We are a young company supplying navy and police clearance teams. They search beaches and shallow sea bed for mines and old ordnance, and today they send divers into the surf to do it. We need a tracked bomb disposal robot that drives down the beach, enters the water and carries instruments along the bottom while people stay ashore. It needs no arm.

It carries our chosen instruments: imaging sonar, bottom-tracking speed log, front and rear cameras, lamp and acoustic modem. Teams will also bolt on their own detectors. Two people run it from a van, often at night and with cold hands. It works in sand, weed and salt water, must stay put on a slope when power is lost, and needs a stop button and a point for a recovery line. The first units must reach users this year, and the design will change after that.

| Need | Target or limit |
|---|---|
| Volume | 25 a year |
| Stowed in the van | 1,650 × 1,350 × 900 mm |
| Mass without payload | 230 kg at most |
| Payload on top | 113 kg, on two rows of M8 holes 250 mm apart, 50 mm pitch |
| Depth | 100 m |
| Running time | 6 h |
| Speed | 0.6 m/s |
| Sand slope, laden, sustained | 20° |
| Mean ground pressure, laden | 8 kPa at most |
| Stone passed between the tracks | 200 mm high, 250 mm wide |
| Sonar above ground | 700 mm at least |
| Battery change | no tools, no lift over 25 kg |
| Supply voltage | under 60 V DC |
| Build cost without instruments | 45,000 dollars |

## Design

**What the beach asks**

I budget 180 kg for the robot, but adding up the pieces gives an estimate nearer 207 kg. I size everything for the heavier figure: with 113 kg of payload that is 320 kg, or 3,140 N.

Ground pressure sets the belts. The flat run on the ground is 603 mm long. Two belts 381 mm wide give 3,140 / (2 × 0.603 × 0.381) = 6.8 kPa. Belts 250 mm wide would give 10.4 kPa and fail. A 381 mm rubber snowmobile-type track can be bought with steel clips, drive lugs and a laced splice. A belt of our own would need a mould: at a guessed 40,000 dollars, that adds 1,600 dollars to each of the first 25 robots. I buy the belt, and its 80 mm pitch and lugs then shape the wheels.

For the slope I assume that soft sand and the belt's own friction together resist with 0.18 of the load. At 20° the robot needs 3,140 × (0.342 + 0.18 × 0.94) = 1,605 N. At the belt's 152.5 mm radius that is 122 N·m per track.

**Getting the drive between two plates**

Each track has its own motor, and the robot steers by the difference in speed. A motor in line with the axle would be simplest, but the plates beside the axle are only 144 mm apart and the motor alone is 148 mm long. It would also block the shaft, which must carry a sprocket on each side. So motor and reducer lie lengthwise, and a right-angle reducer with a hollow output rides on the shaft.

A 750 W servo motor gives 2.39 N·m at 3,000 rpm. Through 70:1 at 85% that is 142 N·m, and the reducer is rated at 140. The sprockets turn at 3,000 / 70 = 43 rpm, which moves the belt at 0.69 m/s. A 4 N·m spring brake on the motor holds 280 N·m at the axle. A laden robot on 30° needs 120.

The shaft is 316 stainless, 40 mm in the reducer and 30 mm in the hubs, on two 6007 bearings. If the laden robot drops at double load on one front pair of wheels, each takes 3,140 N, 84 mm outside its bearing. That bends the 35 mm seat to 62 MPa, against 205 MPa yield.

At 43 rpm the seal tracks move at 0.08 m/s, within the seals' 25 bar at 0.1 m/s. Each exit has two such seals with grease between them, and a V-ring outside against sand. The gear case is milled from billet; the caps and motor can are turned. The sea cools the can, so the servo drive sits on its end cap.

Sprockets, idlers and wear strips are HDPE, routed from sheet. Plastic creeps under a screw, so stainless sleeves pass through each sprocket and take the clamping. Six screws at 9 kN on a 37 mm radius hold 6 × 9,000 × 0.15 × 0.037 = 300 N·m by friction. The peak per sprocket is 125.

**A belt that runs in sand**

Sprung road wheels would ride better, but each adds a bearing for sand to enter. Instead the belt's steel clips slide on four fixed strips per track, which stand 18 mm beyond the wheels. The price is friction, a hard ride and wear. The lugs pass about 4.5 mm from the rail standoffs, so the strips must be renewed at 3 mm of wear.

The idlers run flooded, on acetal bushes with flutes that let water carry grit out. Their axle sits in two slides, pushed by jack screws over 45 mm: 31 for lacing the belt and 14 for stretch and wear.

The frame plates are 10 mm 6061, laser-cut. A hundred plates a year would not repay casting patterns, and a changed hole costs only a changed file. The same holds for the legs, deck and cage.

**Where the batteries go**

Six hours at an assumed average of 600 W is 3.6 kWh. Four modules of 50.4 V and 20 Ah hold 4.0 kWh. One box for all four would weigh about 38 kg, over the lifting limit. Two boxes weigh about 19 kg each: 9.4 kg of cells, 7.7 kg of tube, and caps and fittings.

Two boxes in the tray would have their middle about 340 mm up and crowd out the instruments. Between the upper and lower runs of the belts it is 197 mm up, in space that is otherwise empty. Each box stands on the lower rail and an angle shelf, behind two hinged straps with hand knobs. I choose lithium-ion cells; iron phosphate of that energy does not fit the box. Fourteen in series reach 58.8 V.

The packs are never joined. Each feeds its own track through a 20 A fuse and a relay, and the fuller one feeds the electronics. The stop button breaks both the relay coils and the drives' torque-off lines.

**Hull, housing and mast**

A bent 5052 tray carries the instruments between the tracks, its underside 286 mm up. The speed log hangs 32 mm below it. At the tail a tow block 15 mm thick takes the recovery line's 1 t bow shackle in an upright hole, so the line can pull from either side. Four plate legs join tray and tracks, their lower edges sloping down towards the belts. At 200 mm height they leave 299 mm free.

I take a drop at double load with each track standing only on its outer edge, 262 mm outside the legs' ends. That puts up to 3,140 × 0.262 / 2 = 411 N·m on each leg. Its M6 screws span 157 mm at the frame, so the outer ones see about 2.6 kN, against 9 kN proof load. A landing on one corner could put up to four times that on one leg, which is beyond the screws. It must be worked out before release, and the joint may need more screws.

A round electronics housing would take pressure best. Round a 190 mm chassis it would stand over 200 mm high, and the cage has 182 mm between deck and roof. So I use a flat-sided extrusion, 210 × 154 mm with 9 mm walls. Treated as a closed frame at 1 MPa, its wide wall sees about 183 MPa, against 240 MPa yield. This is the thinnest margin in the hull. The battery tubes have a web that halves their wide wall.

The cage takes the payload on its roof and passes it through 12 mm side plates to the edges of tray and deck. With two lock pins out it swings forward to free the housing.

The sonar needs height and the van forbids it: with the modem on top, the mast stands 1,123 mm high. It therefore folds aft on one bolt, and a ball lock pin holds it in either position. For surge and weed I allow 100 N half a metre above the deck, 50 N·m at the foot. The mast's instrument brackets are printed in PA12, since the instruments are what will change first.

**Putting it together**

The gear motors go into their cases first, then shaft, bearings, seals and can, followed by a vacuum test. Each finished drive slides into its track frame from the front, and the track units are joined to the tray. Hull cables are polyurethane with moulded wet-mate plugs. They are laid and clipped while the hull is open, before the belts are laced. Deck, power box, housing and mast follow. The batteries are plugged in last with the main switch off, and then the cage goes on. Plugs for batteries, drives, link and instruments have different contacts, so none fits where it does harm.

In service, the inner jack is reached through the frame's last window. The outer one needs the battery out, which I accept.

**Check against the brief**

- Volume: met; no piece of ours needs a mould or casting pattern, though the battery and housing tubes each need an extrusion die.
- Stowed size: met. It is 1,482 mm long with the mast folded, 1,219 mm wide, and about 800 mm high over the cables.
- Mass: met on the 207 kg estimate; to be weighed.
- Payload: met by calculation. All 113 kg on the middle of one 40 × 12 mm cross bar of the roof, 280 mm long, makes 81 MPa, or 162 at double load, against 240 MPa yield. There are seven M8 holes per row at 50 mm pitch, and the rows are 250 mm apart.
- Depth: to be tested. The margin on yield is about 1.3.
- Running time: 6.7 h at 600 W; to be tested, because sand drag decides the average. Above 670 W it needs larger batteries.
- Speed: met at 48 V, 0.69 m/s. With the packs nearly empty, at 42 V, it may fall to about 0.6 m/s; to be tested. Below that, the motor needs a faster winding.
- Slope: to be tested. It takes 122 of 140 N·m with the assumed resistance, but the strips' friction in sand and the grip decide. Above 0.26 of the load the drives need a stronger motor and reducer. That is likely, since dry polyethylene on steel alone takes about 0.2, more than the 0.18 I assumed for belt and sand together. On dry sand only air cools the can, so its heat must be calculated.
- Holding without power: met at the drives, with 280 N·m of brake against 120 on 30°.
- Stop button: met, on the power box.
- Recovery line: met by calculation. Without power the line drags the laden robot on locked tracks. If these resist with the whole load, as I assume for treads that dig in, that takes 3,140 × (0.342 + 0.94) = 4,025 N up 20°. An M12 eye bolt is rated at 340 kg, or 3,335 N, and only in line with its shank. If the tow point gives way, the taut line whips back at the people hauling, so the tow block is sized for twice the drag, 8 kN. Pulled square to the side, the shackle's 11 mm pin presses on the eye with 8,000 / (11 × 15) = 48 MPa, against 240 MPa yield. The worst of the four M6 screws takes 2.9 kN, or 144 MPa in shear, where an A4-70 screw stands about 260. The drag on locked tracks up 20° is an assumption and must be measured before release; above 4 kN the tow block must be made stronger.
- Ground pressure: met as a mean, 6.8 kPa. The payload's holes are centred 109 mm ahead of the flat run's middle, so the front presses harder.
- Stone: met, 254 mm under the log and 299 mm between the legs.
- Sonar height: met, 805 mm to its underside.
- Battery change: met, about 19 kg, with hand knobs and plugs.
- Voltage: met, 58.8 V fully charged.
- Cost: not costed. The bought belt, laser-cut plates, stock bar and lack of moulds serve it; the billet gear case and power box and the two extrusion dies work against it. Quotes must settle it.
- First units this year: not shown; delivery dates for belt, drives and dies must be asked for.
- Control from the van: not shown. There is a tether port, but tether and shore station aren't in the model yet.
- Sand, weed and salt water: to be tested. The zinc anodes' life and a guard against weed round the hubs are still to be worked out.
- Cold hands at night: not shown; knobs, plugs and pins must be tried in the dark.

design.py (build123d, millimetres) builds the pieces and their assembly, and ends with product, the parts list, where each made piece names the folder of its shop programs. Its other words: bodies: what moves as one, the first standing still; joins: how the copies of a body hold; joints: a tree, each at 0 in the pose drawn; stops: copies that meet at the end of a range; couples: gears, screws, belts and cables; rolls: how it runs on the floor; order: each copy with the way it comes from, and how far; show: about six seconds of the product at work; along: threaded on before the wire is fixed; bends: pressed aside as the other moves; carries: the load of its use; yearly: how many are made in a year; spec: the ratings, loads, sizes and flows of such a product; drives: what moves each axis; tools: tool points with their payload; harnesses: wires and cables with their ends, holds and runs, cut to length; tolerances: datums, sizes and fits that matter, by piece. Part 1 of 5:

FILE: design.py
"""Amphibious tracked crawler for ordnance disposal. The nose points to -x; the robot's left is -y."""
import math
from collections import defaultdict
from contextlib import contextmanager

from build123d import *


FORE, AFT, LEFT, RIGHT, UP, DOWN = (-1, 0, 0), (1, 0, 0), (0, -1, 0), (0, 1, 0), (0, 0, 1), (0, 0, -1)
SIDES = {"left": -1, "right": 1}
STANDS = (Align.CENTER, Align.CENTER, Align.MIN)
HANGS = (Align.CENTER, Align.CENTER, Align.MAX)

# Threads, fits and seals
SIGNAL_PORT, POWER_PORT = 11.11, 15.88  # bulkhead threads 7/16-20 UNF and 5/8-18 UNF
PITCH = {3: 0.5, 4: 0.7, 5: 0.8, 6: 1, 8: 1.25, 10: 1.5, 12: 1.75, SIGNAL_PORT: 1.27, POWER_PORT: 1.411}
CLEAR = {3: 3.4, 4: 4.5, 5: 5.5, 6: 6.6, 8: 9, 10: 11, POWER_PORT: 16}
SLIP, LEAD_IN, WASHER_T, LIGHTENING_D = 0.06, 0.5, 1.6, 25
CORD, GROOVE_W, GROOVE_DEPTH = 3.53, 4.5, 2.7  # ISO 3601 O-rings, squeezed 23 %
HULL_WALL, HULL_R, HULL_ROOM_R, HULL_SCREW_IN, HULL_SEAL_IN = 9, 7, 24, 8, 4  # all square pressure housings
ANODE, HULL_ANODE = (30, 10, 6), (25, 8, 5)

# Tracks. In a track unit x is the robot's, v runs across from the belt's middle, and z from the axles.
TRACK_Y, AXLE_X, AXLE_Z = 419, 480, 198
BELT_W, BELT_T, TREAD_H, BELT_ROWS = 381, 5, 25, 36
WHEEL_R, TEETH, TOOTH_PHASE = 150, 12, 15
RUN_Z = AXLE_Z - BELT_T - TREAD_H
KNEE_X, KNEE_R = (-285, 318), 200
RIB_W, RIB_H = 24, 5
TREADS = (((-168, -132), (-90, -22), (22, 90), (132, 168)), ((-158, -132), (-96, -58), (-36, 36), (58, 96), (132, 158)))
WINDOW_V, WINDOW_W, WINDOW_L = 114, 28, 52
LUG_V, LUG_W, LUG_H, LUG_ROOT, LUG_TIP = (88, 141), 20, 17, 30, 14
CLIP_T, CLIP_SEAT = 1, 40  # the clips lie flush in the belt's inside

# Wheels
WHEEL_V, WHEEL_T = 128, 25
DISC_D, DISC_T = 292, 10
IDLER_D, IDLER_RIM_D = 2 * (WHEEL_R - LUG_H - 2), 2 * WHEEL_R  # its face clears the lugs; its rim rolls on belt and clips, between the rows of lugs
IDLER_STEP = LUG_V[1] - LUG_W / 2 - 1.5 - WHEEL_V  # the flank that guides the outer row
IDLER_POCKET_R, IDLER_POCKET_DEPTH, IDLER_RIB = (54, 124), 42, 10
HUB_V, HUB_L, HUB_D, HUB_BOLTS = 112, 53, 52, 74
HUB_FLANGE_D, HUB_FLANGE_T, HUB_RECESS_D, HUB_RECESS = 94, 10, 41, 8
SLEEVE_D, SLEEVE_BORE, SLEEVE_HOLE = 12, 8.4, 11.9  # pressed through sprocket and disc, round each screw
JOURNAL_D, BUSH_PLAY = 30, 0.2
AXLE_D = JOURNAL_D - 0.1  # as ground; its hard chrome adds 0.05
FLUTES, FLUTE_W, FLUTE_R, FLUTE_INLET = 4, 6, 21, 3  # water ways of the idler bush; they open past the end washer
RING_D, RING_BORE, RING_T = 90, 58, 2
END_WASHER_D, END_WASHER_T = 38, 4
HUB_KEY, GEAR_KEY = (8, 7, 32, 4), (12, 8, 50, 5)  # DIN 6885 A: width, height, length, depth in the shaft
HUB_KEY_V, KEYWAY_DEPTH = 134, 3.3

# Drive, along x from its axle
CASE_L, CASE_W, CASE_BORE, CASE_SIDE_BORE = 104, 144, 110, 72
CASE_BOLTS, FLANGE_D, FLANGE_T, PILOT_L, SEAL_LAND = 134, 143, 10, 3, 1.5
CASE_CAP_PILOT, CASE_CAP_ROOM, CASE_CAP_FLOOR = 2, 105, 8
CHEEK_SCREWS = [(x, z) for x in (-38, 38) for z in (-58, 58)]
BEARING, SHAFT_SEAL, INNER_SEAL, V_RING = (35, 62, 14), (35, 52, 7), (35, 47, 7), (35, 43, 6)  # 6007, DIN 3760 and VA-35: bore, outside, width
BEARING_CAP_D, BEARING_CAP_T, BEARING_CAP_BOLTS, BEARING_CAP_SPIGOT = 104, 13, 92, CASE_SIDE_BORE - SLIP / 2
BEARING_IN, INNER_SEAL_SEAT, SEAL_SEAT = 8, -4, 5  # from the case's flank; the room between the two seals is packed with grease
BEARING_SEAT_D, SEAL_TRACK_D = BEARING[0] + 0.01, SHAFT_SEAL[0] - 0.05  # the bearing slips over the seals' track, and is pressed onto its k5 seat
GUARD_T = 3
SHAFT_D, SHAFT_SHOULDER = 40, CASE_W / 2 - BEARING_IN - BEARING[2] - 0.2
GEAR_SEAT_D, HUB_SEAT_D = SHAFT_D - 0.02, JOURNAL_D - 0.02  # ground to g6, for bores of H7
SHAFT_END = HUB_V + HUB_L - HUB_RECESS - 0.5
RATIO, REDUCER_D, REDUCER_W, REDUCER_END = 70, 108, 90, 118
TORQUE_RING_T, TORQUE_RING_PLAY = 22, 0.2
MOTOR_FACE = REDUCER_END + TORQUE_RING_T
MOTOR_W, MOTOR_R, MOTOR_L, MOTOR_PILOT, MOTOR_BOLTS, MOTOR_SHAFT, MOTOR_FLANGE = 80, 8, 148, 70, 90, (19, 35), 8  # servo frame 80, 106.5 across its corners
CAN_D, CAN_BORE, CAN_SEAT, CAN_L = 120, 110, 114, 338
CAN_MOUTH, CAN_MOUTH_L, CAN_RAMP = 116, 9.5, 3  # the O-ring passes the screw holes free, and is squeezed by the ramp behind them
CAN_PLUG_L, CAN_CAP_T, CAN_SCREW_IN, CAN_SEAL_IN, CAN_CAP_FLOOR = 22, 4, 6, 16, 14
CAN_SOCKET_Z, CAN_VENT_AT, CAN_ANODE_AT, CAN_CAP_ROOM = 28, (30, 6), (0, -25), 96
SERVO, SERVO_Z, LEAK_SENSOR, LEAK_SENSOR_Z = (52, 36, 20), -14, (14, 10, 4), -40

# Track frame
FRAME_V, FRAME_T = 62, 10
FRAME_OUT = FRAME_V + FRAME_T
FRAME_EDGE = [(-290, 92), (-232, 146), (255, 146), (375, 52), (538, 52)]
FRAME_WINDOWS = [[(-172, 117), (-50, 117)], [(-30, 117), (88, 117)], [(112, 117), (186, 117)], [(226, 112), (258, 112), (296, 79)]]  # upper halves
CABLE_WINDOW = (-204, 85, 32, 42)
CHEEK_T, CHEEK_END, CHEEK_H = 8, -239, 184
CHEEK_BOLTS = [(x, z) for x in (-275, -254) for z in (-55, 0, 55)]
POST_X, POST_Z, POST_D = (-208, -152, 40, 228), 133, 20
POST_FOOT_D, POST_FOOT_LAND, POST_FOOT_L = 30, 1.5, 16  # the conical foot on which a rail standoff stands
RAIL_X, RAIL_Z, RAIL_T = (-314, 347), (116, 149), 10
RAIL_V = WINDOW_V - RAIL_T / 2
RAIL_OUT = RAIL_V + RAIL_T
PUCK_X, PUCK_Z, PUCK_D, PUCK_T = (-296, 329), 129, 40, 9
STRIP_W, STRIP_H, STRIP_SCREWS, STRIP_SINK = 25, RUN_Z - RAIL_Z[1], (-255, 10, 288), 12
STRIP_GROOVE, STRIP_LIP, STRIP_RAMP = RAIL_T + 0.4, 5, (10, 25)  # two lips straddle the rail from puck to puck, and take the belt's side load
STRIP_GROWTH, STRIP_WASHER = 2.3, (5.3, 15, 1.2)  # room at the end screws for 30 K either way; ISO 7093

# Tensioner
TENSION = (-31, 4)  # from slack for lacing to where a new belt, taut at 0, gives no more
TAKE_UP = 14  # how far the slides can follow a belt that has stretched and worn
SLIDE_X, SLIDE_V, SLIDE_H, TONGUE_H, SLIDE_PLAY = (-80, 28), 40, 66, 50, 0.2
KEEPER_V, KEEPER_T, KEEPER_SCREWS = FRAME_OUT + 2 * SLIDE_PLAY, 3, [(x, z) for x in (-70, -36) for z in (-17, 17)]
SLIDE_T, TONGUE_T = KEEPER_V - SLIDE_V, KEEPER_V - FRAME_V + SLIDE_PLAY
AXLE_SPACER_D, AXLE_SPACER_BORE = 35, 31
JACK_X, JACK_V, JACK_BLOCK, JACK_BOLT_Z, JACK_OPENING_V = 298, 50, (20, 50), 16, 18
JACK_L, JACK_HEAD_OUT, JACK_NUT_H = 150, 22, 8.4  # head and lock nut stand in the frame's last window, ahead of the idlers; the battery comes out for the outer one

# Battery
BATTERY_X, BATTERY_W, BATTERY_H, BATTERY_WEB = (-182, 298), 98, 230, 4
BATTERY_FRONT_T, BATTERY_REAR_T, BATTERY_PORT_Z = 20, 14, 72
BATTERY_L = BATTERY_X[1] - BATTERY_X[0] - BATTERY_FRONT_T - BATTERY_REAR_T
BATTERY_V, BATTERY_Z = FRAME_OUT + BATTERY_W / 2, BATTERY_H / 2 - RAIL_Z[0]
BATTERY_TOP = BATTERY_Z + BATTERY_H / 2
MODULE_L, BATTERY_ANODE_Z, BATTERY_VENT_Z, BATTERY_SENSOR_IN = 392, 80, 36, 20
BATTERY_STOPS = [(x, s * z) for x, z in ((BATTERY_X[0] - 7, 40), (BATTERY_X[1] + 7, 88)) for s in (-1, 1)]  # screw heads
SHELF_X, SHELF, LATCH = (-188, 293), (55, 25, 5), (45, 25, 5)  # angles: reach, height, wall
LATCH_Z = BATTERY_TOP + 1
STRAP_Z = LATCH_Z + LATCH[2] + 0.5
STRAP_X, STRAP_W, STRAP_T, STRAP_R, STRAP_V, STRAP_REACH = (-54, 138), 55, 5, 6.5, 173, 45
BUMPER_Z, STRAP_HOLE_X, STRAP_OPEN = (0, 88), 18, 108
HINGE_W, HINGE_T, HINGE_KNUCKLE, HINGE_PIN, HINGE_HOLE = 20, 3, 9, 4, 13
HINGE_V, HINGE_Z = STRAP_V + STRAP_T + HINGE_T / 2, -RAIL_Z[0] - SHELF[2] - HINGE_T / 2
KNOB_V, KNOB_STUD, KNOB_LIFT = 151, 10, 6

# Tray, bridge and deck
TRAY_W, TRAY_T, TRAY_R, TRAY_Z, DECK_Z = 304, 5, 6.5, 286, 394
FLOOR_Z = TRAY_Z + TRAY_T
TRAY_EDGE = [(-668, 340), (-338, DECK_Z), (608, DECK_Z), (640, 358)]  # its nose meets a wall before the lamp does
TRAY_WINDOWS = [(-648, -552), (-534, -458), (-442, -342), (-320, -252), (-186, -84), (-59, 45), (63, 164), (234, 320), (338, 420), (450, 520), (536, 607)]
TRAY_SILL_Z, TRAY_BAND = 309, 14  # the windows keep clear of the brake's die
LEG_X, LEG_T = (-237, 212), 12  # outer faces of the front and rear legs
LEG_FOOT_Y, LEG_END_Y = 80, TRACK_Y - FRAME_OUT
LEG_HEAD_Y = 213  # 15 clear of the belt's edge
LEG_EDGE = [(LEG_HEAD_Y, 372), (LEG_HEAD_Y, 352), (264, 300), (LEG_END_Y, 300), (LEG_END_Y, 112), (226, 112), (LEG_FOOT_Y, 280)]
LEG_SCREW_Z, LEG_FLOOR_SCREWS = (-72, -35, 35, 85), (100, 132)
ANODE_AT, LEG_CLIP_AT, LEG_SPARE_AT = (168, 240), (240, 272), (148, 275)
BEAM, BEAM_Z, BEAM_BOLTS = (16, 2 * LEG_HEAD_Y, 50), 347, [(y, z) for y in (164, 202) for z in (-14, 14)]
BEAM_HOLE_Y = range(-120, 121, 40)
DECK_X, DECK_W, DECK_T = (-341, 574), 293, 6
DECK_BEAM_X, DECK_BEAM, DECK_SCREW_Y = (-331, -70, 223, 438), 20, 55
DECK_HATCH = (313, 86, 120, 88)  # cable way: middle, length, width
WAY_R, TRIM_WALL, TRIM_LIP = 14, 1.5, 3  # corners and rubber edging of the cable ways
DRAIN_X, DRAIN_D, FLOOR_TIE_AT = (-150, -20, 110, 300, 430), 110, (310, -72)
TOW_X, TOW_BLOCK, TOW_SCREW_IN, TOW_NOTCH = 565, (70, 220, 15), 15, 70  # for the tether's grip and a tow line
TOW_EYE = (83, 17, 13)  # from the block's middle to the pin of a 1 t bow shackle, which swings clear of the tray; from there to the edge; hole
FLOOR_CLIP_X, BATTERY_LANE, NOSE_LANE, WALL_CLIP_AT = (-280, -20, 150), 115, 88, (431, 340)
POWER_CABLE, SIGNAL_CABLE, CLIP_WALL, CLIP_TAB, TIE_HOLE_D = 10, 8, 1.2, 8, 12.5

# Nose
LAMP_X, LAMP_Z, LAMP_D, LAMP_L, LAMP_BOSS, LAMP_TAIL, LAMP_BOLTS = -618, 390, 104, 46, 52, 48, 78
LAMP_PLATE_T, LAMP_FOOT, LAMP_SCREW_Y, LAMP_BEZEL_BOLTS = 12, 25, (40, 18), 85
LOG_X, LOG_D, LOG_H, LOG_BOLTS, LOG_GLAND = -500, 150, 32, 120, (-35, -35)
POD_X, POD_D, POD_H, POD_LID_Z, POD_BOLTS, POD_GLAND_Z, POD_SOCKET_Z = -404, 124, 116, 68, 80, 58, 22

# Cage
CAGE_T = 12
CAGE_IN = TRAY_W / 2 - CAGE_T
CAGE_EDGE = [(-328, DECK_Z), (256, DECK_Z), (146, 592), (-328, 592)]
CAGE_WINDOWS = ([(-290, 439), (-51, 536), (-51, 558), (-290, 558)], [(-117, 441), (194, 441), (126, 564), (-117, 463)])
CAGE_BOLT_AT, CAGE_PIN_AT, CAGE_HEEL_R = (-314, 420), (222, 416), 16
CAGE_BUSH_D, CAGE_BUSH_BORE, CAGE_PLAY, CAGE_STOP_AT, CAGE_OPEN = 12, 8.2, 0.3, (-292, 401), 84.5  # it swings forward past centre, until a screw head meets the sill
CAGE_SPARES = [(CAGE_BOLT_AT[0], 458 + 48 * k) for k in range(3)] + [(-197 + 62 * k, 456 + 22.5 * k) for k in range(5)]
ROOF_X, ROOF_Z, ROOF_SCREWS = (-326, 136), 576, (-297, -160, -23, 114)
ROOF_RAIL, PAYLOAD_X, PAYLOAD_Y = 27, range(-242, 59, 50), 125  # M8 at 50 mm pitch; a long bolt passes 16 beside the housing
SILL_X, SILL_H, CRADLE_W, CRADLE_SCREW_Y, HOUSING_SCREW_Y = (-328, -298), 50, 20, 118, 80
PIN_BLOCK, PIN_D, PIN_L, PIN_HEAD = (50, 25, 35), 8, 45, 6
BAIL_H, BAIL_OUT, BAIL_LEAN, BAIL_OPEN = 50, 48, 15, 52

# Electronics housing
HOUSING_X, HOUSING_W, HOUSING_H, HOUSING_Z, HOUSING_CAP_T = (-319, 125), 210, 154, 496, 16
HOUSING_L = HOUSING_X[1] - HOUSING_X[0] - 2 * HOUSING_CAP_T
HOUSING_IN = HOUSING_X[1] - HOUSING_CAP_T
CRADLE_H = HOUSING_Z - HOUSING_H / 2 - DECK_Z
VENT_Y = 79
HOUSING_CAP_ROOM = 6  # hollow in the front cap
PORTS = {"front camera": (-75, -38), "sonar": (-45, -38), "payload": (0, -38), "rear camera": (45, -38), "tether": (75, -38),
         "log": (-75, 39), "beacon": (-45, 39), "depth": (0, 39), "link": (45, 39), "lamp": (75, 39)}
CHASSIS_X, CHASSIS_W, CHASSIS_T, CHASSIS_R, CHASSIS_Z, CHASSIS_LIP = -256, 190, 4, 5, 486, (166, 32)
CHASSIS_SCREWS, CHASSIS_SLOT = [(y, 510) for y in (-60, 22, 60)], (-66, 40, 40, 72)
# Bought units on the chassis: middle, size, and the side that they sit on
UNITS = {"Gyro unit": ((-200, 0), (90, 90, 62), UP), "DC converter": ((-118, -30), (58, 60, 14), UP),
         "Computer": ((-182, 0), (116, 136, 40), DOWN), "Ethernet switch": ((4, 0), (60, 120, 24), DOWN)}
EAR, EAR_T = 5, 2.5
BOARD_T, STANDOFF_H, STANDOFF_STUD, BOARD_HOLE_IN = 1.6, 6, 4, 5
INTERFACE_BOARD, INTERFACE_X = (100, 164), 15
FUSE_BOARD, FUSE_BOARD_X = (98, 168), 498
FUSE_X, FUSE_Y, AUX_FUSE_X, POWER_PLUG_AT = 4, 38, 20, (30, 62)  # on that board

# Power box
BOX_X, BOX_W, BOX_TOPS = (382, 434, 520, 564), 216, (453, 485, 521)
BOX_BASE_W, BOX_BASE_RIM, BOX_PLATE_T, BOX_HATCH_H, BOX_ROOMS = 270, 3, 8, 90, (42, 70)
BOX_Z, BOX_MID = DECK_Z + BOX_PLATE_T, (BOX_X[0] + BOX_X[3]) / 2
BOX_REGISTER = 2  # stands inside the walls and props them at depth
BOX_FLOOR = BOX_Z + BOX_REGISTER
BOX_HATCH_Z = BOX_TOPS[2] - BOX_HATCH_H / 2
BOX_FEET = [(x, y) for x in (456, 532) for y in (-123, 123)]
BOX_DRIVE_PORT, BOX_PORT_Z, BOX_BATTERY_Y, BOX_LINK_Y, BOX_VENT_AT, MAIN_SWITCH_AT = (408, 52), 501, 78, 34, (475, 451), (546, -20)
VENT_SEAT_D, VENT_SEAT_DEPTH = 19.5, 0.5  # spot face for the vacuum port's O-ring
STOP_AT, STOP_STUD, BOX_ANODE_AT = (78, 462), 16, (494, 122)  # the stop button looks aft from the lid, clear of the folded mast

# Mast. Its pieces are drawn about the tube's axis, at their true heights.
MAST_X, MAST_D, MAST_WALL, MAST_Z = 283, 35, 3, (516, 1020)
PIVOT_Z, LOCK_Z, FOLD, MAST_PIN_L, MAST_PIN_OUT = 592, 536, 90, 78, 82
FOLDED_LOCK = 30  # from the pivot to the holes in which the pin locks the folded mast
COLLAR_D, SLEEVE_TOP, SADDLE_W, SADDLE_T = 45, 668, 28, 5
MAST_CHEEK_T, MAST_GAP, STOP_D = 10, 45.2, 16
STOP_OFF = (COLLAR_D + STOP_D) / 2
MAST_CHEEK_EDGE = [(-72, DECK_Z), (12, DECK_Z), (16, 516), (43, 550), (43, 572), (18, 610), (-30, 610), (-58, 576)]
MAST_FEET, TIE_HOLES = (DECK_BEAM_X[2] - MAST_X, -22, 0), [(-44, 567), (20, 580), (0, 505)]
BAND_Z, BAND_W, BAND_T = (680, 716, 895, 966, 1010), 12, 0.7
PINCH_X, PINCH_Z, PINCH_W, PINCH_EDGE, PINCH_SLIT, PINCH_PLAY = 31, (826, 850), 26, 10, 2, 0.2  # the sonar's slit collar
BEACON_Y, BEACON_Z, BEACON_D, BEACON_H, BEACON_SEAT = -63, 958, 68, 165, 24
BEACON_PORTS, BEACON_SCREW_Y, BEACON_VENT_Z = (-9, 17), 24, 8
EYE_TIP = (140, 926)
SONAR_X, SONAR_Z, SONAR_W, SONAR_REAR_W, SONAR_H = (-178, -62), 805, 118, 100, 64
SONAR_SCREWS, SONAR_PORT, SONAR_SENSOR_Z = ((-98, 813), (-74, 813)), (36, 834), 845
CAMERA_D, CAMERA_L, CAMERA_RING = 42, 86, 50
FRONT_CAMERA_AT = (-68, 92, 918)
REAR_CAMERA_AT, REAR_CAMERA_TILT, REAR_CAMERA_NECK, REAR_CAMERA_BAND = (69, -78, 732), 17, 60, 80


def at(point, way=UP, x=None):
    """A place whose z axis points along way."""
    return Plane(origin=point, z_dir=way, x_dir=x or (RIGHT if abs(way[0]) > 0.9 else AFT)).location


def on_top(z, points):
    return [Location((x, y, z)) for x, y in points]


def bolt_circle(d, count, start=0):
    turns = [math.radians(start + 360 * k / count) for k in range(count)]
    return [(d / 2 * math.cos(a), d / 2 * math.sin(a)) for a in turns]


def corners(w, h, inset):
    return [(i * (w / 2 - inset), j * (h / 2 - inset)) for i in (-1, 1) for j in (-1, 1)]


def radial(d, z, count=4, start=45):
    """Places on a cylinder's skin that look outward."""
    return [at((x, y, z), (2 * x / d, 2 * y / d, 0), UP) for x, y in bolt_circle(d, count, start)]


def tap_drill(d):
    return round(d - PITCH[d], 1)


def drill(places, d, depth):
    with Locations(*places):
        Cylinder(d / 2, depth, align=HANGS, mode=Mode.SUBTRACT)


def tap(places, d, depth):
    """Blind threads, drilled three pitches deeper."""
    drill(places, d, depth)
    drill(places, tap_drill(d), depth + 3 * PITCH[d])


def countersink(places, d, depth):
    """Clearance holes for ISO 10642 heads."""
    drill(places, CLEAR[d], depth)
    with Locations(*places):
        Cone(d / 2, 1.12 * d, 0.62 * d, align=HANGS, mode=Mode.SUBTRACT)


def outline(points, radius=0, plane=Plane.XY):
    """A sketch of a polygon with rounded corners."""
    clockwise = sum((b[0] - a[0]) * (b[1] + a[1]) for a, b in zip(points, [*points[1:], points[0]])) > 0
    with BuildSketch(plane) as sketch:
        Polygon(*(points[::-1] if clockwise else points), align=None)
        if radius:
            fillet(sketch.vertices(), radius)
    return sketch.sketch


def panel(x0, x1, y0, y1, radius=0, plane=Plane.XY):
    return outline([(x0, y0), (x1, y0), (x1, y1), (x0, y1)], radius, plane)


def centred(w, h, radius=0, plane=Plane.XY):
    return panel(-w / 2, w / 2, -h / 2, h / 2, radius, plane)


def section(*steps):
    """Half section of a turned piece through (diameter, z); a third number chamfers that corner."""
    points = [Vector(step[0] / 2, step[1]) for step in steps]
    edge = []
    for k, (step, point) in enumerate(zip(steps, points)):
        neighbours = (points[k - 1], points[(k + 1) % len(points)])
        edge += [point + (other - point).normalized() * step[2] for other in neighbours] if len(step) > 2 else [point]
    return outline([(p.X, p.Y) for p in edge], plane=Plane.XZ)


def sleeve(bore, d, length, edge=0):
    broken = (edge,) if edge else ()
    return section((bore, 0), (d, 0, *broken), (d, length, *broken), (bore, length))


def mirrored(points):
    """An outline from its upper half."""
    return [*points, *[(x, -y) for x, y in reversed(points)]]


def hull_line(w, h, inset, plane=Plane.XY):
    """The line that runs round a pressure housing's room, inset from its outside."""
    return centred(w - 2 * inset, h - 2 * inset, HULL_ROOM_R + HULL_WALL - inset, plane)


def hull_groove(w, h, plane):
    groove = hull_line(w, h, HULL_SEAL_IN - GROOVE_W / 2, plane) - hull_line(w, h, HULL_SEAL_IN + GROOVE_W / 2, plane)
    extrude(groove, amount=GROOVE_DEPTH, dir=-plane.z_dir, mode=Mode.SUBTRACT)


# ---------------------------------------------------------------- Track belt

def belt_bends():
    """The belt's inside, from the nose over the top: centre, radius, and the angles at which it runs on and off."""
    knee = RUN_Z - KNEE_R
    rounds = [(-AXLE_X, 0, WHEEL_R), (KNEE_X[0], knee, KNEE_R), (KNEE_X[1], knee, KNEE_R),
              (AXLE_X, 0, WHEEL_R), (KNEE_X[1], -knee, KNEE_R), (KNEE_X[0], -knee, KNEE_R)]
    off = [math.atan2(b[1] - a[1], b[0] - a[0]) + math.acos((a[2] - b[2]) / math.dist(a[:2], b[:2])) for a, b in zip(rounds, rounds[1:] + rounds[:1])]
    return [(Vector(x, z), r, off[k - 1], off[k - 1] - (off[k - 1] - off[k]) % math.tau) for k, (x, z, r) in enumerate(rounds)]


def ray(angle):
    return Vector(math.cos(angle), math.sin(angle))


def belt_line(out):
    bends = belt_bends()
    with BuildSketch(Plane.XZ) as loop:
        with BuildLine():
            for (centre, r, on, off), (ahead, r_ahead, _, _) in zip(bends, bends[1:] + bends[:1]):
                ThreePointArc(*[centre + ray(a) * (r + out) for a in (on, (on + off) / 2, off)])
                Line(centre + ray(off) * (r + out), ahead + ray(off) * (r_ahead + out))
        make_face()
    return loop.sketch


def belt_row(row):
    """The place of a row on the belt's inside: x along the belt, z outward."""
    bends, stretches = belt_bends(), []
    for (centre, r, on, off), (ahead, r_ahead, _, _) in zip(bends, bends[1:] + bends[:1]):
        run = ahead - centre + ray(off) * (r_ahead - r)
        stretches += [((on - off) * (r + BELT_T / 2), centre, Vector(), r, on, off), (run.length, centre, run, r, off, off)]
    length = sum(stretch[0] for stretch in stretches)
    first = (bends[0][2] - math.radians(180 - TOOTH_PHASE)) % math.tau * (WHEEL_R + BELT_T / 2)
    left = (first + row * length / BELT_ROWS) % length
    for span, centre, run, r, on, off in stretches:
        if left <= span:
            out = ray(on + (off - on) * left / span)
            point = centre + run * (left / span) + out * r
            return at((point.X, 0, point.Y), (out.X, 0, out.Y), (out.Y, 0, -out.X))
        left -= span


def cleat(root, tip, z0, z1, v0, v1):
    with BuildPart() as block:
        extrude(outline([(-root / 2, z0), (root / 2, z0), (tip / 2, z1), (-tip / 2, z1)], plane=Plane.XZ.offset(-v1)), amount=v1 - v0)
    return block.part


def make_track_belt():
    rib = cleat(RIB_W, RIB_W - 6, BELT_T / 2, BELT_T + RIB_H, -BELT_W / 2, BELT_W / 2)
    lugs = [cleat(LUG_ROOT, LUG_TIP, 1, -LUG_H, s * v - LUG_W / 2, s * v + LUG_W / 2) for v in LUG_V for s in (-1, 1)]
    treads = [[cleat(17, 10, BELT_T + RIB_H - 1, BELT_T + TREAD_H, *span) for span in pattern] for pattern in TREADS]
    with BuildPart() as belt:
        extrude(belt_line(BELT_T) - belt_line(0), amount=BELT_W / 2, both=True)
        with Locations(*[belt_row(row + 0.5) * Pos(0, s * WINDOW_V) for row in range(BELT_ROWS) for s in (-1, 1)]):
            Box(WINDOW_L, WINDOW_W, 4 * BELT_T, mode=Mode.SUBTRACT)
        with Locations(*[belt_row(row) * Pos(0, s * WINDOW_V, CLIP_T) for row in range(BELT_ROWS) for s in (-1, 1)]):
            Box(CLIP_SEAT, WINDOW_W, BELT_T, align=HANGS, mode=Mode.SUBTRACT)
        add([belt_row(row) * block for row in range(BELT_ROWS) for block in (rib, *lugs, *treads[(row + 1) % 2])])
    return belt.part


def make_track_clips():
    """The steel clips that the belt's maker closes round each bar between the windows."""
    half, top = RIB_W / 2 + 3, BELT_T + RIB_H
    with BuildPart() as clip:
        band = outline([(-half - CLIP_T, 0), (half + CLIP_T, 0), (half + CLIP_T, BELT_T), (half - 4, top + CLIP_T), (4 - half, top + CLIP_T), (-half - CLIP_T, BELT_T)], plane=Plane.XZ)
        bar = outline([(-half, CLIP_T), (half, CLIP_T), (half, BELT_T - 0.6), (half - 4.6, top), (4.6 - half, top), (-half, BELT_T - 0.6)], plane=Plane.XZ)
        extrude(band - bar, amount=WINDOW_W / 2 - 0.5, both=True)
    with BuildPart() as clips:
        add([belt_row(row) * Pos(0, s * WINDOW_V) * clip.part for row in range(BELT_ROWS) for s in (-1, 1)])
    return clips.part


def make_track_lacing():
    """Hinged plate fasteners on one pin, as they lie on a wheel."""
    plates = [15 * k for k in range(-6, 7)] + [s * (137 + 15 * k) for k in range(4) for s in (-1, 1)]
    with BuildPart() as plate:
        with BuildSketch(Plane.XZ):
            with Locations((0, -WHEEL_R)):
                Circle(WHEEL_R + BELT_T + 2)
                Circle(WHEEL_R + BELT_T, mode=Mode.SUBTRACT)
            Rectangle(48, 40, mode=Mode.INTERSECT)
        extrude(amount=6.5, both=True)
        with Locations(at((0, 0, BELT_T + 4.5), RIGHT)):
            Cylinder(4, 8)
    with BuildPart() as lacing:
        with Locations(at((0, 0, BELT_T + 4.5), RIGHT)):
            Cylinder(2, BELT_W - 2)
        add([Pos(0, v) * plate.part for v in plates])
    return lacing.part


# ---------------------------------------------------------------- Track frame

LEG_MIDS = (LEG_X[0] + LEG_T / 2, LEG_X[1] - LEG_T / 2)
POSTS = [(x, s * POST_Z) for x in POST_X for s in (-1, 1)]
JACK_BOLTS = [(JACK_X + JACK_BLOCK[0] / 2, s * JACK_BOLT_Z) for s in (-1, 1)]
STRAP_HOLES = [x + s * STRAP_HOLE_X for x in STRAP_X for s in (-1, 1)]
FRAME_CLIP_AT = (100, CAN_SOCKET_Z + POWER_CABLE / 2 + CLIP_TAB)


def make_frame_plate():
    x, z, w, h = CABLE_WINDOW
    guide = TONGUE_H / 2 + SLIDE_PLAY
    with BuildPart() as plate:
        extrude(outline(mirrored(FRAME_EDGE), 12), amount=FRAME_T)
        for window in FRAME_WINDOWS:
            extrude(outline(mirrored(window), 18), amount=FRAME_T, mode=Mode.SUBTRACT)
        extrude(panel(x - w / 2, x + w / 2, z - h / 2, z + h / 2, WAY_R), amount=FRAME_T, mode=Mode.SUBTRACT)
        extrude(panel(AXLE_X + SLIDE_X[0] + TENSION[0], AXLE_X + SLIDE_X[1] + TAKE_UP, -guide, guide, 5), amount=FRAME_T, mode=Mode.SUBTRACT)
        drill(on_top(FRAME_T, POSTS + JACK_BOLTS), CLEAR[8], FRAME_T)
        drill(on_top(FRAME_T, [(x, z) for x in LEG_MIDS for z in LEG_SCREW_Z]), CLEAR[6], FRAME_T)
        drill(on_top(FRAME_T, CHEEK_BOLTS + BATTERY_STOPS), 8, FRAME_T)
        drill(on_top(FRAME_T, [FRAME_CLIP_AT]), 5, FRAME_T)
    return plate.part


def make_frame_spacer():
    with BuildPart() as spacer:
        revolve(sleeve(0, POST_D, 2 * FRAME_V, LEAD_IN))
        tap([at((0, 0, 2 * FRAME_V)), at((0, 0, 0), DOWN)], 8, 20)
    return spacer.part


def make_rail_standoff():
    length = RAIL_V - FRAME_OUT
    foot = [(POST_FOOT_D, 0, LEAD_IN), (POST_FOOT_D, POST_FOOT_LAND), (POST_D, POST_FOOT_L)]
    with BuildPart() as standoff:
        revolve(section((CLEAR[8], 0), *foot, (POST_D, length, LEAD_IN), (CLEAR[8], length)))
    return standoff.part


def make_slide_rail():
    with BuildPart() as rail:
        extrude(panel(*RAIL_X, *RAIL_Z, 10), amount=RAIL_T)
        drill(on_top(RAIL_T, [(x, POST_Z) for x in POST_X]), CLEAR[8], RAIL_T)
        drill(on_top(RAIL_T, [(x, PUCK_Z) for x in PUCK_X]), 8, RAIL_T)
        drill(on_top(RAIL_T, [(x, POST_Z) for x in STRAP_HOLES]), 5, RAIL_T)
        tap([at((x, RAIL_Z[1], RAIL_T / 2), RIGHT) for x in STRIP_SCREWS], 5, 11)
    return rail.part


def make_wear_strip():
    (x0, x1), z0, z1 = RAIL_X, RAIL_Z[1], RAIL_Z[1] + STRIP_H
    screws = [at((x, z1, STRIP_W / 2), RIGHT) for x in STRIP_SCREWS]
    lips = [(PUCK_X[0] + STRIP_RAMP[0], z0), (PUCK_X[0] + STRIP_RAMP[1], z0 - STRIP_LIP), (PUCK_X[1] - STRIP_RAMP[1], z0 - STRIP_LIP), (PUCK_X[1] - STRIP_RAMP[0], z0)]
    with BuildPart() as strip:
        extrude(outline([(x0, z0), *lips, (x1, z0), (x1, z1 - 9), (KNEE_X[1], z1), (KNEE_X[0], z1), (x0, z1 - 9)], 5.5), amount=STRIP_W)
        extrude(panel(*RAIL_X, *RAIL_Z, 0, Plane.XY.offset(STRIP_W / 2)), amount=STRIP_GROOVE / 2, both=True, mode=Mode.SUBTRACT)
        drill(screws, CLEAR[5], STRIP_H)
        drill(screws[::2], CLEAR[5] + STRIP_GROWTH, STRIP_H)
        drill(screws, STRIP_WASHER[1] + 3, STRIP_SINK)
    return strip.part


def make_rail_puck():
    with BuildPart() as puck:
        revolve(section((CLEAR[8], 0), (PUCK_D, 0), (PUCK_D, PUCK_T - 2, 2), (22, PUCK_T - 2), (22, PUCK_T, LEAD_IN), (CLEAR[8], PUCK_T)))
    return puck.part


def make_drive_cheek():
    front = -AXLE_X - CASE_L / 2 - 14
    with BuildPart() as cheek:
        extrude(outline(mirrored([(front, CASE_W / 2), (-410, CASE_W / 2), (-330, CHEEK_H / 2), (CHEEK_END, CHEEK_H / 2)]), 8), amount=CHEEK_T)
        extrude(panel(-406, -330, -42, 42, 16), amount=CHEEK_T, mode=Mode.SUBTRACT)  # lets sand out
        drill(on_top(CHEEK_T, [(-AXLE_X, 0)]), BEARING_CAP_D + 1, CHEEK_T)
        drill(on_top(CHEEK_T, CHEEK_BOLTS + [(x - AXLE_X, z) for x, z in CHEEK_SCREWS]), CLEAR[8], CHEEK_T)
    return cheek.part


def jack_room():
    """For the jack screw's tip; sand washes through it."""
    return panel(SLIDE_X[0] + 20, -21, -9, 9, 6)


def make_tension_slide():  # it bears on the frame plate's inner face, and its tongue carries the keeper
    jack = JACK_V - SLIDE_V
    with BuildPart() as slide:
        extrude(panel(*SLIDE_X, -SLIDE_H / 2, SLIDE_H / 2, 6), amount=SLIDE_T - TONGUE_T)
        extrude(panel(*SLIDE_X, -TONGUE_H / 2, TONGUE_H / 2, 6), amount=SLIDE_T)
        extrude(jack_room(), amount=SLIDE_T, mode=Mode.SUBTRACT)
        drill([at((0, 0, SLIDE_T))], JOURNAL_D, SLIDE_T)
        drill([at((SLIDE_X[0], 0, jack), FORE)], 10, 24)
        drill([at((SLIDE_X[1], 0, jack), AFT)], 8, SLIDE_X[1])
        tap(on_top(SLIDE_T, KEEPER_SCREWS), 6, 15)
    return slide.part


def make_slide_keeper():  # holds the slide in the frame plate, and is the idler's thrust plate
    with BuildPart() as keeper:
        extrude(panel(*SLIDE_X, -SLIDE_H / 2, SLIDE_H / 2, 6) - jack_room(), amount=KEEPER_T, dir=UP)
        drill([at((0, 0, KEEPER_T))], JOURNAL_D + 0.5, KEEPER_T)
        drill(on_top(KEEPER_T, KEEPER_SCREWS), CLEAR[6], KEEPER_T)
    return keeper.part


def make_axle_spacer():  # passes side load from slide to slide, so that both frame plates share it
    with BuildPart() as spacer:
        revolve(sleeve(AXLE_SPACER_BORE, AXLE_SPACER_D, 2 * SLIDE_V, LEAD_IN))
    return spacer.part


def make_jack_block():  # takes both jack screws, and ties the frame plates together behind their last window
    length, height = JACK_BLOCK
    with BuildPart() as block:
        extrude(panel(JACK_X, JACK_X + length, -height / 2, height / 2), amount=FRAME_V, both=True)
        tap([at((x, z, s * FRAME_V), (0, 0, s)) for x, z in JACK_BOLTS for s in (-1, 1)], 8, 17)
        drill([at((JACK_X, 0, s * JACK_V), FORE) for s in (-1, 1)], 10.5, length)
        drill([at((JACK_X, 0, s * JACK_OPENING_V), FORE) for s in (-1, 1)], LIGHTENING_D, length)
    return block.part


# ---------------------------------------------------------------- Drive and wheels

def groove_bore(bore):
    """Inner diameter of the O-ring groove round a bore of the gear case."""
    return bore + 2 * SEAL_LAND


def make_gear_case():
    ends = [at((s * CASE_L / 2, 0, 0), (s, 0, 0)) for s in (-1, 1)]
    flanks = [at((0, s * CASE_W / 2, 0), (0, s, 0)) for s in (-1, 1)]
    with BuildPart() as case:
        extrude(centred(CASE_W, CASE_W, 5, Plane.YZ), amount=CASE_L / 2, both=True)
        with Locations(ends[1]):
            Cylinder(CAN_SEAT / 2 - SLIP, PILOT_L, align=STANDS)  # the can's pilot
        drill(ends[:1], CASE_BORE, CASE_W)
        drill(flanks[:1], CASE_SIDE_BORE, CASE_W)
        for faces, bore, screws in ((ends, CAN_SEAT, bolt_circle(CASE_BOLTS, 6, 30)), (flanks, CASE_SIDE_BORE, bolt_circle(BEARING_CAP_BOLTS, 4, 45))):
            with BuildSketch(*faces):
                Circle(groove_bore(bore) / 2 + GROOVE_W)
                Circle(groove_bore(bore) / 2, mode=Mode.SUBTRACT)
            extrude(amount=-GROOVE_DEPTH, mode=Mode.SUBTRACT)
            tap([face * place for face in faces for place in on_top(0, screws)], 5, 11.5)
        tap([face * place for face in flanks for place in on_top(0, CHEEK_SCREWS)], 8, 15)
    return case.part


def make_case_cap():
    pilot, floor = CASE_BORE - 2 * SLIP, FLANGE_T - CASE_CAP_FLOOR
    with BuildPart() as cap:
        revolve(section((0, floor), (CASE_CAP_ROOM, floor), (CASE_CAP_ROOM, -CASE_CAP_PILOT), (pilot, -CASE_CAP_PILOT, LEAD_IN), (pilot, 0),
                        (FLANGE_D, 0), (FLANGE_D, FLANGE_T, LEAD_IN), (0, FLANGE_T)))
        drill(on_top(FLANGE_T, bolt_circle(CASE_BOLTS, 6, 30)), CLEAR[5], FLANGE_T)
    return cap.part


MOTOR_SCREWS = bolt_circle(MOTOR_BOLTS, 4, 45)


def make_torque_ring():
    """The reducer rides on the shaft; this ring between it and the motor takes its torque, and through a film of grease their heat, to the can."""
    d, spigot, recess = CAN_SEAT - TORQUE_RING_PLAY, MOTOR_PILOT - SLIP, MOTOR_PILOT + SLIP
    with BuildPart() as ring:
        revolve(section((60, -PILOT_L), (spigot, -PILOT_L, LEAD_IN), (spigot, 0), (d, 0, 1), (d, TORQUE_RING_T, 1), (recess, TORQUE_RING_T, LEAD_IN), (recess, 4), (60, 4)))
        drill(on_top(TORQUE_RING_T, MOTOR_SCREWS), CLEAR[6], TORQUE_RING_T)
    return ring.part


RING_SEAT_L, CAP_SEAT_L = MOTOR_FACE - CASE_L / 2 + 2, CAN_PLUG_L + 3


def make_motor_can():
    mouth, seat = CAN_L - CAN_MOUTH_L, CAN_L - CAP_SEAT_L
    with BuildPart() as can:
        revolve(section((CAN_SEAT, 0, LEAD_IN), (FLANGE_D, 0), (FLANGE_D, FLANGE_T), (CAN_D, FLANGE_T), (CAN_D, CAN_L), (CAN_MOUTH, CAN_L, LEAD_IN), (CAN_MOUTH, mouth),
                        (CAN_SEAT, mouth - CAN_RAMP), (CAN_SEAT, seat), (CAN_BORE, seat - 2), (CAN_BORE, RING_SEAT_L + 2), (CAN_SEAT, RING_SEAT_L)))
        drill(on_top(FLANGE_T, bolt_circle(CASE_BOLTS, 6, 30)), CLEAR[5], FLANGE_T)
        drill(radial(CAN_D, CAN_L - CAN_SCREW_IN), CLEAR[4], 8)
    return can.part


CAN_FLOOR_Z = CAN_CAP_T - CAN_CAP_FLOOR


def anode_thread(place):
    tap([place], HULL_ANODE[2], 7)


def make_can_cap():
    plug, neck, root = CAN_SEAT - 2 * SLIP, CAN_MOUTH - 2 * SLIP, CAN_SEAT - 2 * GROOVE_DEPTH
    low, high, step = -CAN_SEAL_IN - GROOVE_W / 2, -CAN_SEAL_IN + GROOVE_W / 2, 0.2 - CAN_MOUTH_L
    with BuildPart() as cap:
        revolve(section((CAN_CAP_ROOM, -CAN_PLUG_L, 1), (plug, -CAN_PLUG_L, 1), (plug, low), (root, low), (root, high), (plug, high), (plug, step - 1), (neck, step), (neck, 0),
                        (CAN_D, 0), (CAN_D, CAN_CAP_T, 1), (0, CAN_CAP_T), (0, CAN_FLOOR_Z), (CAN_CAP_ROOM, CAN_FLOOR_Z)))
        tap(radial(neck, -CAN_SCREW_IN), 4, 9)
        drill([at((0, CAN_SOCKET_Z, CAN_CAP_T))], POWER_PORT, CAN_CAP_FLOOR)
        drill([at((*CAN_VENT_AT, CAN_CAP_T))], SIGNAL_PORT, CAN_CAP_FLOOR)
        anode_thread(at((*CAN_ANODE_AT, CAN_CAP_T)))
        tap([at((s * (SERVO[0] / 2 + EAR), SERVO_Z, CAN_FLOOR_Z), DOWN) for s in (-1, 1)], 3, 7)
    return cap.part


def make_bearing_cap():
    spigot, seat, foot = BEARING_CAP_SPIGOT, BEARING[1], -BEARING_IN - BEARING[2]
    with BuildPart() as cap:
        revolve(section((seat, foot, LEAD_IN), (spigot, foot, LEAD_IN), (spigot, 0), (BEARING_CAP_D, 0), (BEARING_CAP_D, BEARING_CAP_T, 1),
                        (SHAFT_SEAL[1], BEARING_CAP_T, 0.8), (SHAFT_SEAL[1], SEAL_SEAT), (INNER_SEAL[1], SEAL_SEAT, LEAD_IN), (INNER_SEAL[1], INNER_SEAL_SEAT),
                        (38, INNER_SEAL_SEAT), (38, 1 - BEARING_IN), (56, 1 - BEARING_IN), (56, -BEARING_IN), (seat, -BEARING_IN)))
        drill(on_top(BEARING_CAP_T, bolt_circle(BEARING_CAP_BOLTS, 4, 45)), CLEAR[5], BEARING_CAP_T)
    return cap.part


def make_seal_guard():  # keeps the shaft seals in; the V-ring runs on its face and keeps sand out
    with BuildPart() as guard:
        revolve(sleeve(SHAFT_SEAL[0] + 1.5, BEARING_CAP_D, GUARD_T))
        drill(on_top(GUARD_T, bolt_circle(BEARING_CAP_BOLTS, 4, 45)), CLEAR[5], GUARD_T)
    return guard.part


def shaft_section(*half):
    return section(*half, *[(d, -z, *edge) for d, z, *edge in reversed(half)])


KEY_SEATS = [(GEAR_KEY, SHAFT_D, 0), (HUB_KEY, JOURNAL_D, -HUB_KEY_V), (HUB_KEY, JOURNAL_D, HUB_KEY_V)]


def key_seat(key, d, z):
    return at((d / 2 - key[3], 0, z), AFT, UP)


def make_drive_shaft():
    journal, middle, shoulder = HUB_SEAT_D, GEAR_SEAT_D, SHAFT_SHOULDER
    with BuildPart() as shaft:
        revolve(shaft_section((0, SHAFT_END), (journal, SHAFT_END, 1), (journal, HUB_V), (SEAL_TRACK_D, HUB_V, 1), (SEAL_TRACK_D, shoulder + BEARING[2]),
                              (BEARING_SEAT_D, shoulder + BEARING[2]), (BEARING_SEAT_D, shoulder), (middle, shoulder, LEAD_IN)))
        for key, d, z in KEY_SEATS:
            with BuildSketch(key_seat(key, d, z)):
                SlotOverall(key[2], key[0])
            extrude(amount=key[1], mode=Mode.SUBTRACT)
        tap([at((0, 0, s * SHAFT_END), (0, 0, s)) for s in (-1, 1)], 10, 20)
    return shaft.part


def make_drive_hub():
    seat, floor, pilot = WHEEL_V - HUB_V, HUB_L - HUB_RECESS, HUB_D - 2 * SLIP
    with BuildPart() as hub:
        revolve(section((JOURNAL_D, 0, LEAD_IN), (pilot, 0, 1), (pilot, seat - HUB_FLANGE_T), (HUB_FLANGE_D, seat - HUB_FLANGE_T), (HUB_FLANGE_D, seat, LEAD_IN), (pilot, seat),
                        (pilot, HUB_L, 1), (HUB_RECESS_D, HUB_L, 1), (HUB_RECESS_D, floor), (JOURNAL_D, floor)))
        extrude(panel(0, JOURNAL_D / 2 + KEYWAY_DEPTH, -HUB_KEY[0] / 2, HUB_KEY[0] / 2), amount=floor, mode=Mode.SUBTRACT)  # DIN 6885 keyway
        drill(on_top(seat, bolt_circle(HUB_BOLTS, 6, 30)), 8, HUB_FLANGE_T)
    return hub.part


def make_sprocket():
    floor = WHEEL_R - LUG_H - 2
    pocket = outline(mirrored([(floor, LUG_TIP / 2 + 1), (WHEEL_R + 16, LUG_ROOT / 2 + 9)]), 5.5)
    with BuildPart() as sprocket:
        with BuildSketch():
            Circle(WHEEL_R)
            with PolarLocations(0, TEETH, TOOTH_PHASE):
                add(pocket, mode=Mode.SUBTRACT)
            with PolarLocations(85, 6):
                Circle(32, mode=Mode.SUBTRACT)
        extrude(amount=WHEEL_T)
        drill([at((0, 0, WHEEL_T))], HUB_D, WHEEL_T)
        drill(on_top(WHEEL_T, bolt_circle(HUB_BOLTS, 6, 30)), SLEEVE_HOLE, WHEEL_T)
    return sprocket.part


def make_front_disc():
    with BuildPart() as disc:
        revolve(sleeve(HUB_D, DISC_D, DISC_T))
        drill(on_top(DISC_T, bolt_circle(HUB_BOLTS, 6, 30)), SLEEVE_HOLE, DISC_T)
    return disc.part


def make_sprocket_sleeve():  # its screw clamps it to the hub with 9 kN; six such dogs hold 300 N m
    with BuildPart() as dog:
        revolve(sleeve(SLEEVE_BORE, SLEEVE_D, WHEEL_T + DISC_T, 0.3))
    return dog.part


def make_end_washer():
    with BuildPart() as washer:
        revolve(sleeve(10.5, END_WASHER_D, END_WASHER_T))
    return washer.part


BUSH_V = KEEPER_V + KEEPER_T + SLIDE_PLAY
AXLE_END, AXLE_WAIST_D, AXLE_WAIST = WHEEL_V + WHEEL_T + 0.8, 25, (34, 24)


def make_idler_axle():
    with BuildPart() as axle:
        revolve(shaft_section((0, AXLE_END), (AXLE_D, AXLE_END, LEAD_IN), (AXLE_D, AXLE_WAIST[0]), (AXLE_WAIST_D, AXLE_WAIST[1])))
        tap([at((0, 0, s * AXLE_END), (0, 0, s)) for s in (-1, 1)], 10, 20)
    return axle.part


def make_idler_bush():
    bore, pilot, seat = JOURNAL_D + BUSH_PLAY, HUB_D - 2 * SLIP, WHEEL_V - BUSH_V
    flange = HUB_V - BUSH_V
    with BuildPart() as bush:
        revolve(section((bore, 0, 1), (pilot, 0, 1), (pilot, flange), (HUB_FLANGE_D, flange), (HUB_FLANGE_D, seat, LEAD_IN), (pilot, seat),
                        (pilot, seat + WHEEL_T, 1), (bore, seat + WHEEL_T)))
        for reach, length in ((FLUTE_R, seat + WHEEL_T), (HUB_D, FLUTE_INLET)):  # water flushes grit along the bore and off the thrust face
            with PolarLocations(0, FLUTES):
                Box(reach, FLUTE_W, length, align=(Align.MIN, Align.CENTER, Align.MIN), mode=Mode.SUBTRACT)
        drill(on_top(seat, bolt_circle(HUB_BOLTS, 6)), 6, seat - flange)
    return bush.part

def make_idler_disc():
    near, far = IDLER_POCKET_R
    with BuildSketch() as pocket:
        add(outline(mirrored([(r, (r - IDLER_RIB) * math.tan(math.pi / 6)) for r in (near, far + IDLER_RIB)])))
        Circle(far, mode=Mode.INTERSECT)
        fillet([corner for corner in pocket.vertices() if abs(corner.Y) > 1], 8)
    with BuildPart() as disc:
        revolve(section((HUB_D, 0), (HUB_FLANGE_D + 2, 0), (HUB_FLANGE_D + 2, -WHEEL_T), (IDLER_RIM_D, -WHEEL_T), (IDLER_RIM_D, IDLER_STEP), (IDLER_D, IDLER_STEP),
                        (IDLER_D, WHEEL_T), (HUB_D, WHEEL_T)))
        with BuildSketch(Plane.XY.offset(-WHEEL_T)):
            with PolarLocations(0, 6, 30):
                add(pocket.sketch)
        extrude(amount=IDLER_POCKET_DEPTH, mode=Mode.SUBTRACT)
        drill(on_top(WHEEL_T, bolt_circle(HUB_BOLTS, 6)), CLEAR[6], WHEEL_T)
    return disc.part


def make_hub_ring():
    with BuildPart() as ring:
        revolve(sleeve(RING_BORE, RING_D, RING_T))
        drill(on_top(RING_T, bolt_circle(HUB_BOLTS, 6)), CLEAR[6], RING_T)
    return ring.part


# ---------------------------------------------------------------- Battery

BATTERY_SCREWS = corners(BATTERY_W, BATTERY_H, HULL_SCREW_IN)


def tube_ends(screws, length):
    return on_top(length, screws) + [at((x, y, 0), DOWN) for x, y in screws]


def make_battery_tube():
    with BuildPart() as tube:
        extrude(centred(BATTERY_W, BATTERY_H, HULL_R) - hull_line(BATTERY_W, BATTERY_H, HULL_WALL), amount=BATTERY_L, dir=UP)
        extrude(centred(BATTERY_W - HULL_WALL, BATTERY_WEB), amount=BATTERY_L)  # props the wide walls at depth
        tap(tube_ends(BATTERY_SCREWS, BATTERY_L), 5, 13)
    return tube.part


def make_battery_front_cap():
    with BuildPart() as cap:
        extrude(centred(BATTERY_W, BATTERY_H, HULL_R), amount=BATTERY_FRONT_T)
        extrude(hull_line(BATTERY_W, BATTERY_H, HULL_WALL + 8), amount=BATTERY_FRONT_T - HULL_WALL, mode=Mode.SUBTRACT)  # wires pass the web
        hull_groove(BATTERY_W, BATTERY_H, Plane(at((0, 0, 0), DOWN)))
        drill(on_top(BATTERY_FRONT_T, BATTERY_SCREWS), CLEAR[5], BATTERY_FRONT_T)
        drill(on_top(BATTERY_FRONT_T, [(0, BATTERY_PORT_Z)]), CLEAR[POWER_PORT], BATTERY_FRONT_T)
        drill(on_top(BATTERY_FRONT_T, [(0, -BATTERY_PORT_Z), (0, -BATTERY_VENT_Z)]), SIGNAL_PORT, BATTERY_FRONT_T)
    return cap.part


def make_battery_rear_cap():
    with BuildPart() as cap:
        extrude(centred(BATTERY_W, BATTERY_H, HULL_R), amount=BATTERY_REAR_T)
        extrude(hull_line(BATTERY_W, 2 * BATTERY_ANODE_Z + 16, HULL_WALL + 8), amount=BATTERY_REAR_T - HULL_WALL, mode=Mode.SUBTRACT)
        anode_thread(at((0, BATTERY_ANODE_Z, BATTERY_REAR_T)))
        hull_groove(BATTERY_W, BATTERY_H, Plane(at((0, 0, 0), DOWN)))
        drill(on_top(BATTERY_REAR_T, BATTERY_SCREWS), CLEAR[5], BATTERY_REAR_T)
    return cap.part


def bent(points, thickness, radius, inner, outer, plane):
    """The section of a bent strip: inner and outer count its corners that lie inside and outside the bends."""
    with BuildSketch(plane) as strip:
        add(outline(points))
        for chosen, r in ((outer, radius + thickness), (inner, radius)):
            fillet([v for v in strip.vertices() if any(math.dist((v.X, v.Y), points[k]) < 0.01 for k in chosen)], r)
    return strip.sketch


def make_strap():
    out, top, low, reach = STRAP_V + STRAP_T, STRAP_Z + STRAP_T, 0.5 - RAIL_Z[0], STRAP_V - STRAP_REACH
    with BuildPart() as strap:
        points = [(STRAP_V, low), (out, low), (out, top), (reach, top), (reach, STRAP_Z), (STRAP_V, STRAP_Z)]
        extrude(bent(points, STRAP_T, STRAP_R, [5], [2], Plane.YZ), amount=STRAP_W / 2, both=True)
        drill([at((0, out, z), RIGHT) for z in BUMPER_Z], CLEAR[10], STRAP_T)
        drill([at((s * STRAP_HOLE_X, out, HINGE_Z + HINGE_HOLE), RIGHT) for s in (-1, 1)], 5, STRAP_T)
        drill([at((0, KNOB_V, top))], 6, STRAP_T)
    return strap.part


def rail_angle(size, z, up):
    """The section of an angle on a rail's outer face, with its corner at that height."""
    reach, height, wall = size
    angle = [(0, 0), (reach, 0), (reach, wall), (wall, wall), (wall, height), (0, height)]
    return outline([(RAIL_OUT + v, z + up * h) for v, h in angle], plane=Plane.YZ)


SHELF_POSTS = [x for x in POST_X if x > SHELF_X[0]]


def make_right_battery_shelf():
    top, wall = -RAIL_Z[0], SHELF[2]
    with BuildPart() as shelf:
        extrude(Pos(SHELF_X[0], 0) * rail_angle(SHELF, top, -1), amount=SHELF_X[1] - SHELF_X[0], dir=AFT)
        drill([at((x, RAIL_OUT + wall, -POST_Z), RIGHT) for x in SHELF_POSTS], CLEAR[8], wall)
        drill(on_top(top, [(x, HINGE_V - HINGE_HOLE) for x in STRAP_HOLES]), 5, wall)
    return shelf.part


def make_left_battery_shelf():
    right = make_right_battery_shelf()
    with BuildPart() as shelf:
        mirror(right, about=Plane.XZ)
    return shelf.part


def make_strap_latch():
    """The strap hooks over it, and the knob's stud drops into its hole."""
    wall = LATCH[2]
    with BuildPart() as latch:
        extrude(rail_angle(LATCH, LATCH_Z, 1), amount=STRAP_W / 2, both=True)
        drill([at((s * STRAP_HOLE_X, RAIL_OUT + wall, POST_Z), RIGHT) for s in (-1, 1)], CLEAR[5], wall)
        drill([at((0, KNOB_V, LATCH_Z + wall))], CLEAR[6], wall)
    return latch.part


# ---------------------------------------------------------------- Tray, bridge and deck

BEAM_X = (LEG_X[0] + LEG_T + BEAM[0] / 2, LEG_X[1] - LEG_T - BEAM[0] / 2)
DECK_BEAM_Z = DECK_Z - DECK_T - DECK_BEAM / 2
LAMP_FOOT_X = LAMP_X + LAMP_PLATE_T + LAMP_FOOT / 2
LAMP_FOOT_SCREWS = [(LAMP_FOOT_X, s * LAMP_SCREW_Y[1]) for s in (-1, 1)]
LOG_SCREWS = [(LOG_X + x, y) for x, y in bolt_circle(LOG_BOLTS, 3, 60)]
POD_SCREWS = [(POD_X + x, y) for x, y in bolt_circle(POD_BOLTS, 3)]
FLOOR_SCREWS = [(x, s * y) for x in LEG_MIDS for y in LEG_FLOOR_SCREWS for s in (-1, 1)]
BATTERY_CLIP_Y, NOSE_CLIP_Y = BATTERY_LANE + POWER_CABLE / 2 + CLIP_TAB, NOSE_LANE - SIGNAL_CABLE / 2 - CLIP_TAB
NOSE_CLIPS = [(x, NOSE_CLIP_Y) for x in FLOOR_CLIP_X] + [(x, -NOSE_CLIP_Y) for x in FLOOR_CLIP_X[1:]]
CRADLE_X = HOUSING_X[1] - HOUSING_CAP_T / 2
SILL_SCREW_X = SILL_X[1] - 10
DECK_SCREWS = [(x, s * DECK_SCREW_Y) for x in DECK_BEAM_X for s in (-1, 1)]
PIN_BLOCK_Y = CAGE_IN - 2 * CAGE_PLAY - PIN_BLOCK[1] / 2
PIN_BLOCK_SCREWS = (-16, 16)
BEARER_X, BEARER_Y = (DECK_BEAM_X[2] + DECK_BEAM / 2 + 1, DECK_BEAM_X[3] - DECK_BEAM / 2 - 1), (MAST_GAP + MAST_CHEEK_T) / 2
BEARER_SCREWS = [(BEARER_X[1] - 10, s * BEARER_Y) for s in (-1, 1)]
TOW_SCREWS = [(TOW_X + x, y) for x, y in corners(*TOW_BLOCK[:2], TOW_SCREW_IN)]
MAST_SCREWS = [(MAST_X + x, s * BEARER_Y) for x in MAST_FEET for s in (-1, 1)]


def rail_top(x):
    (x0, z0), (x1, z1) = TRAY_EDGE[:2]
    return min(z0 + (z1 - z0) * (x - x0) / (x1 - x0), z1)
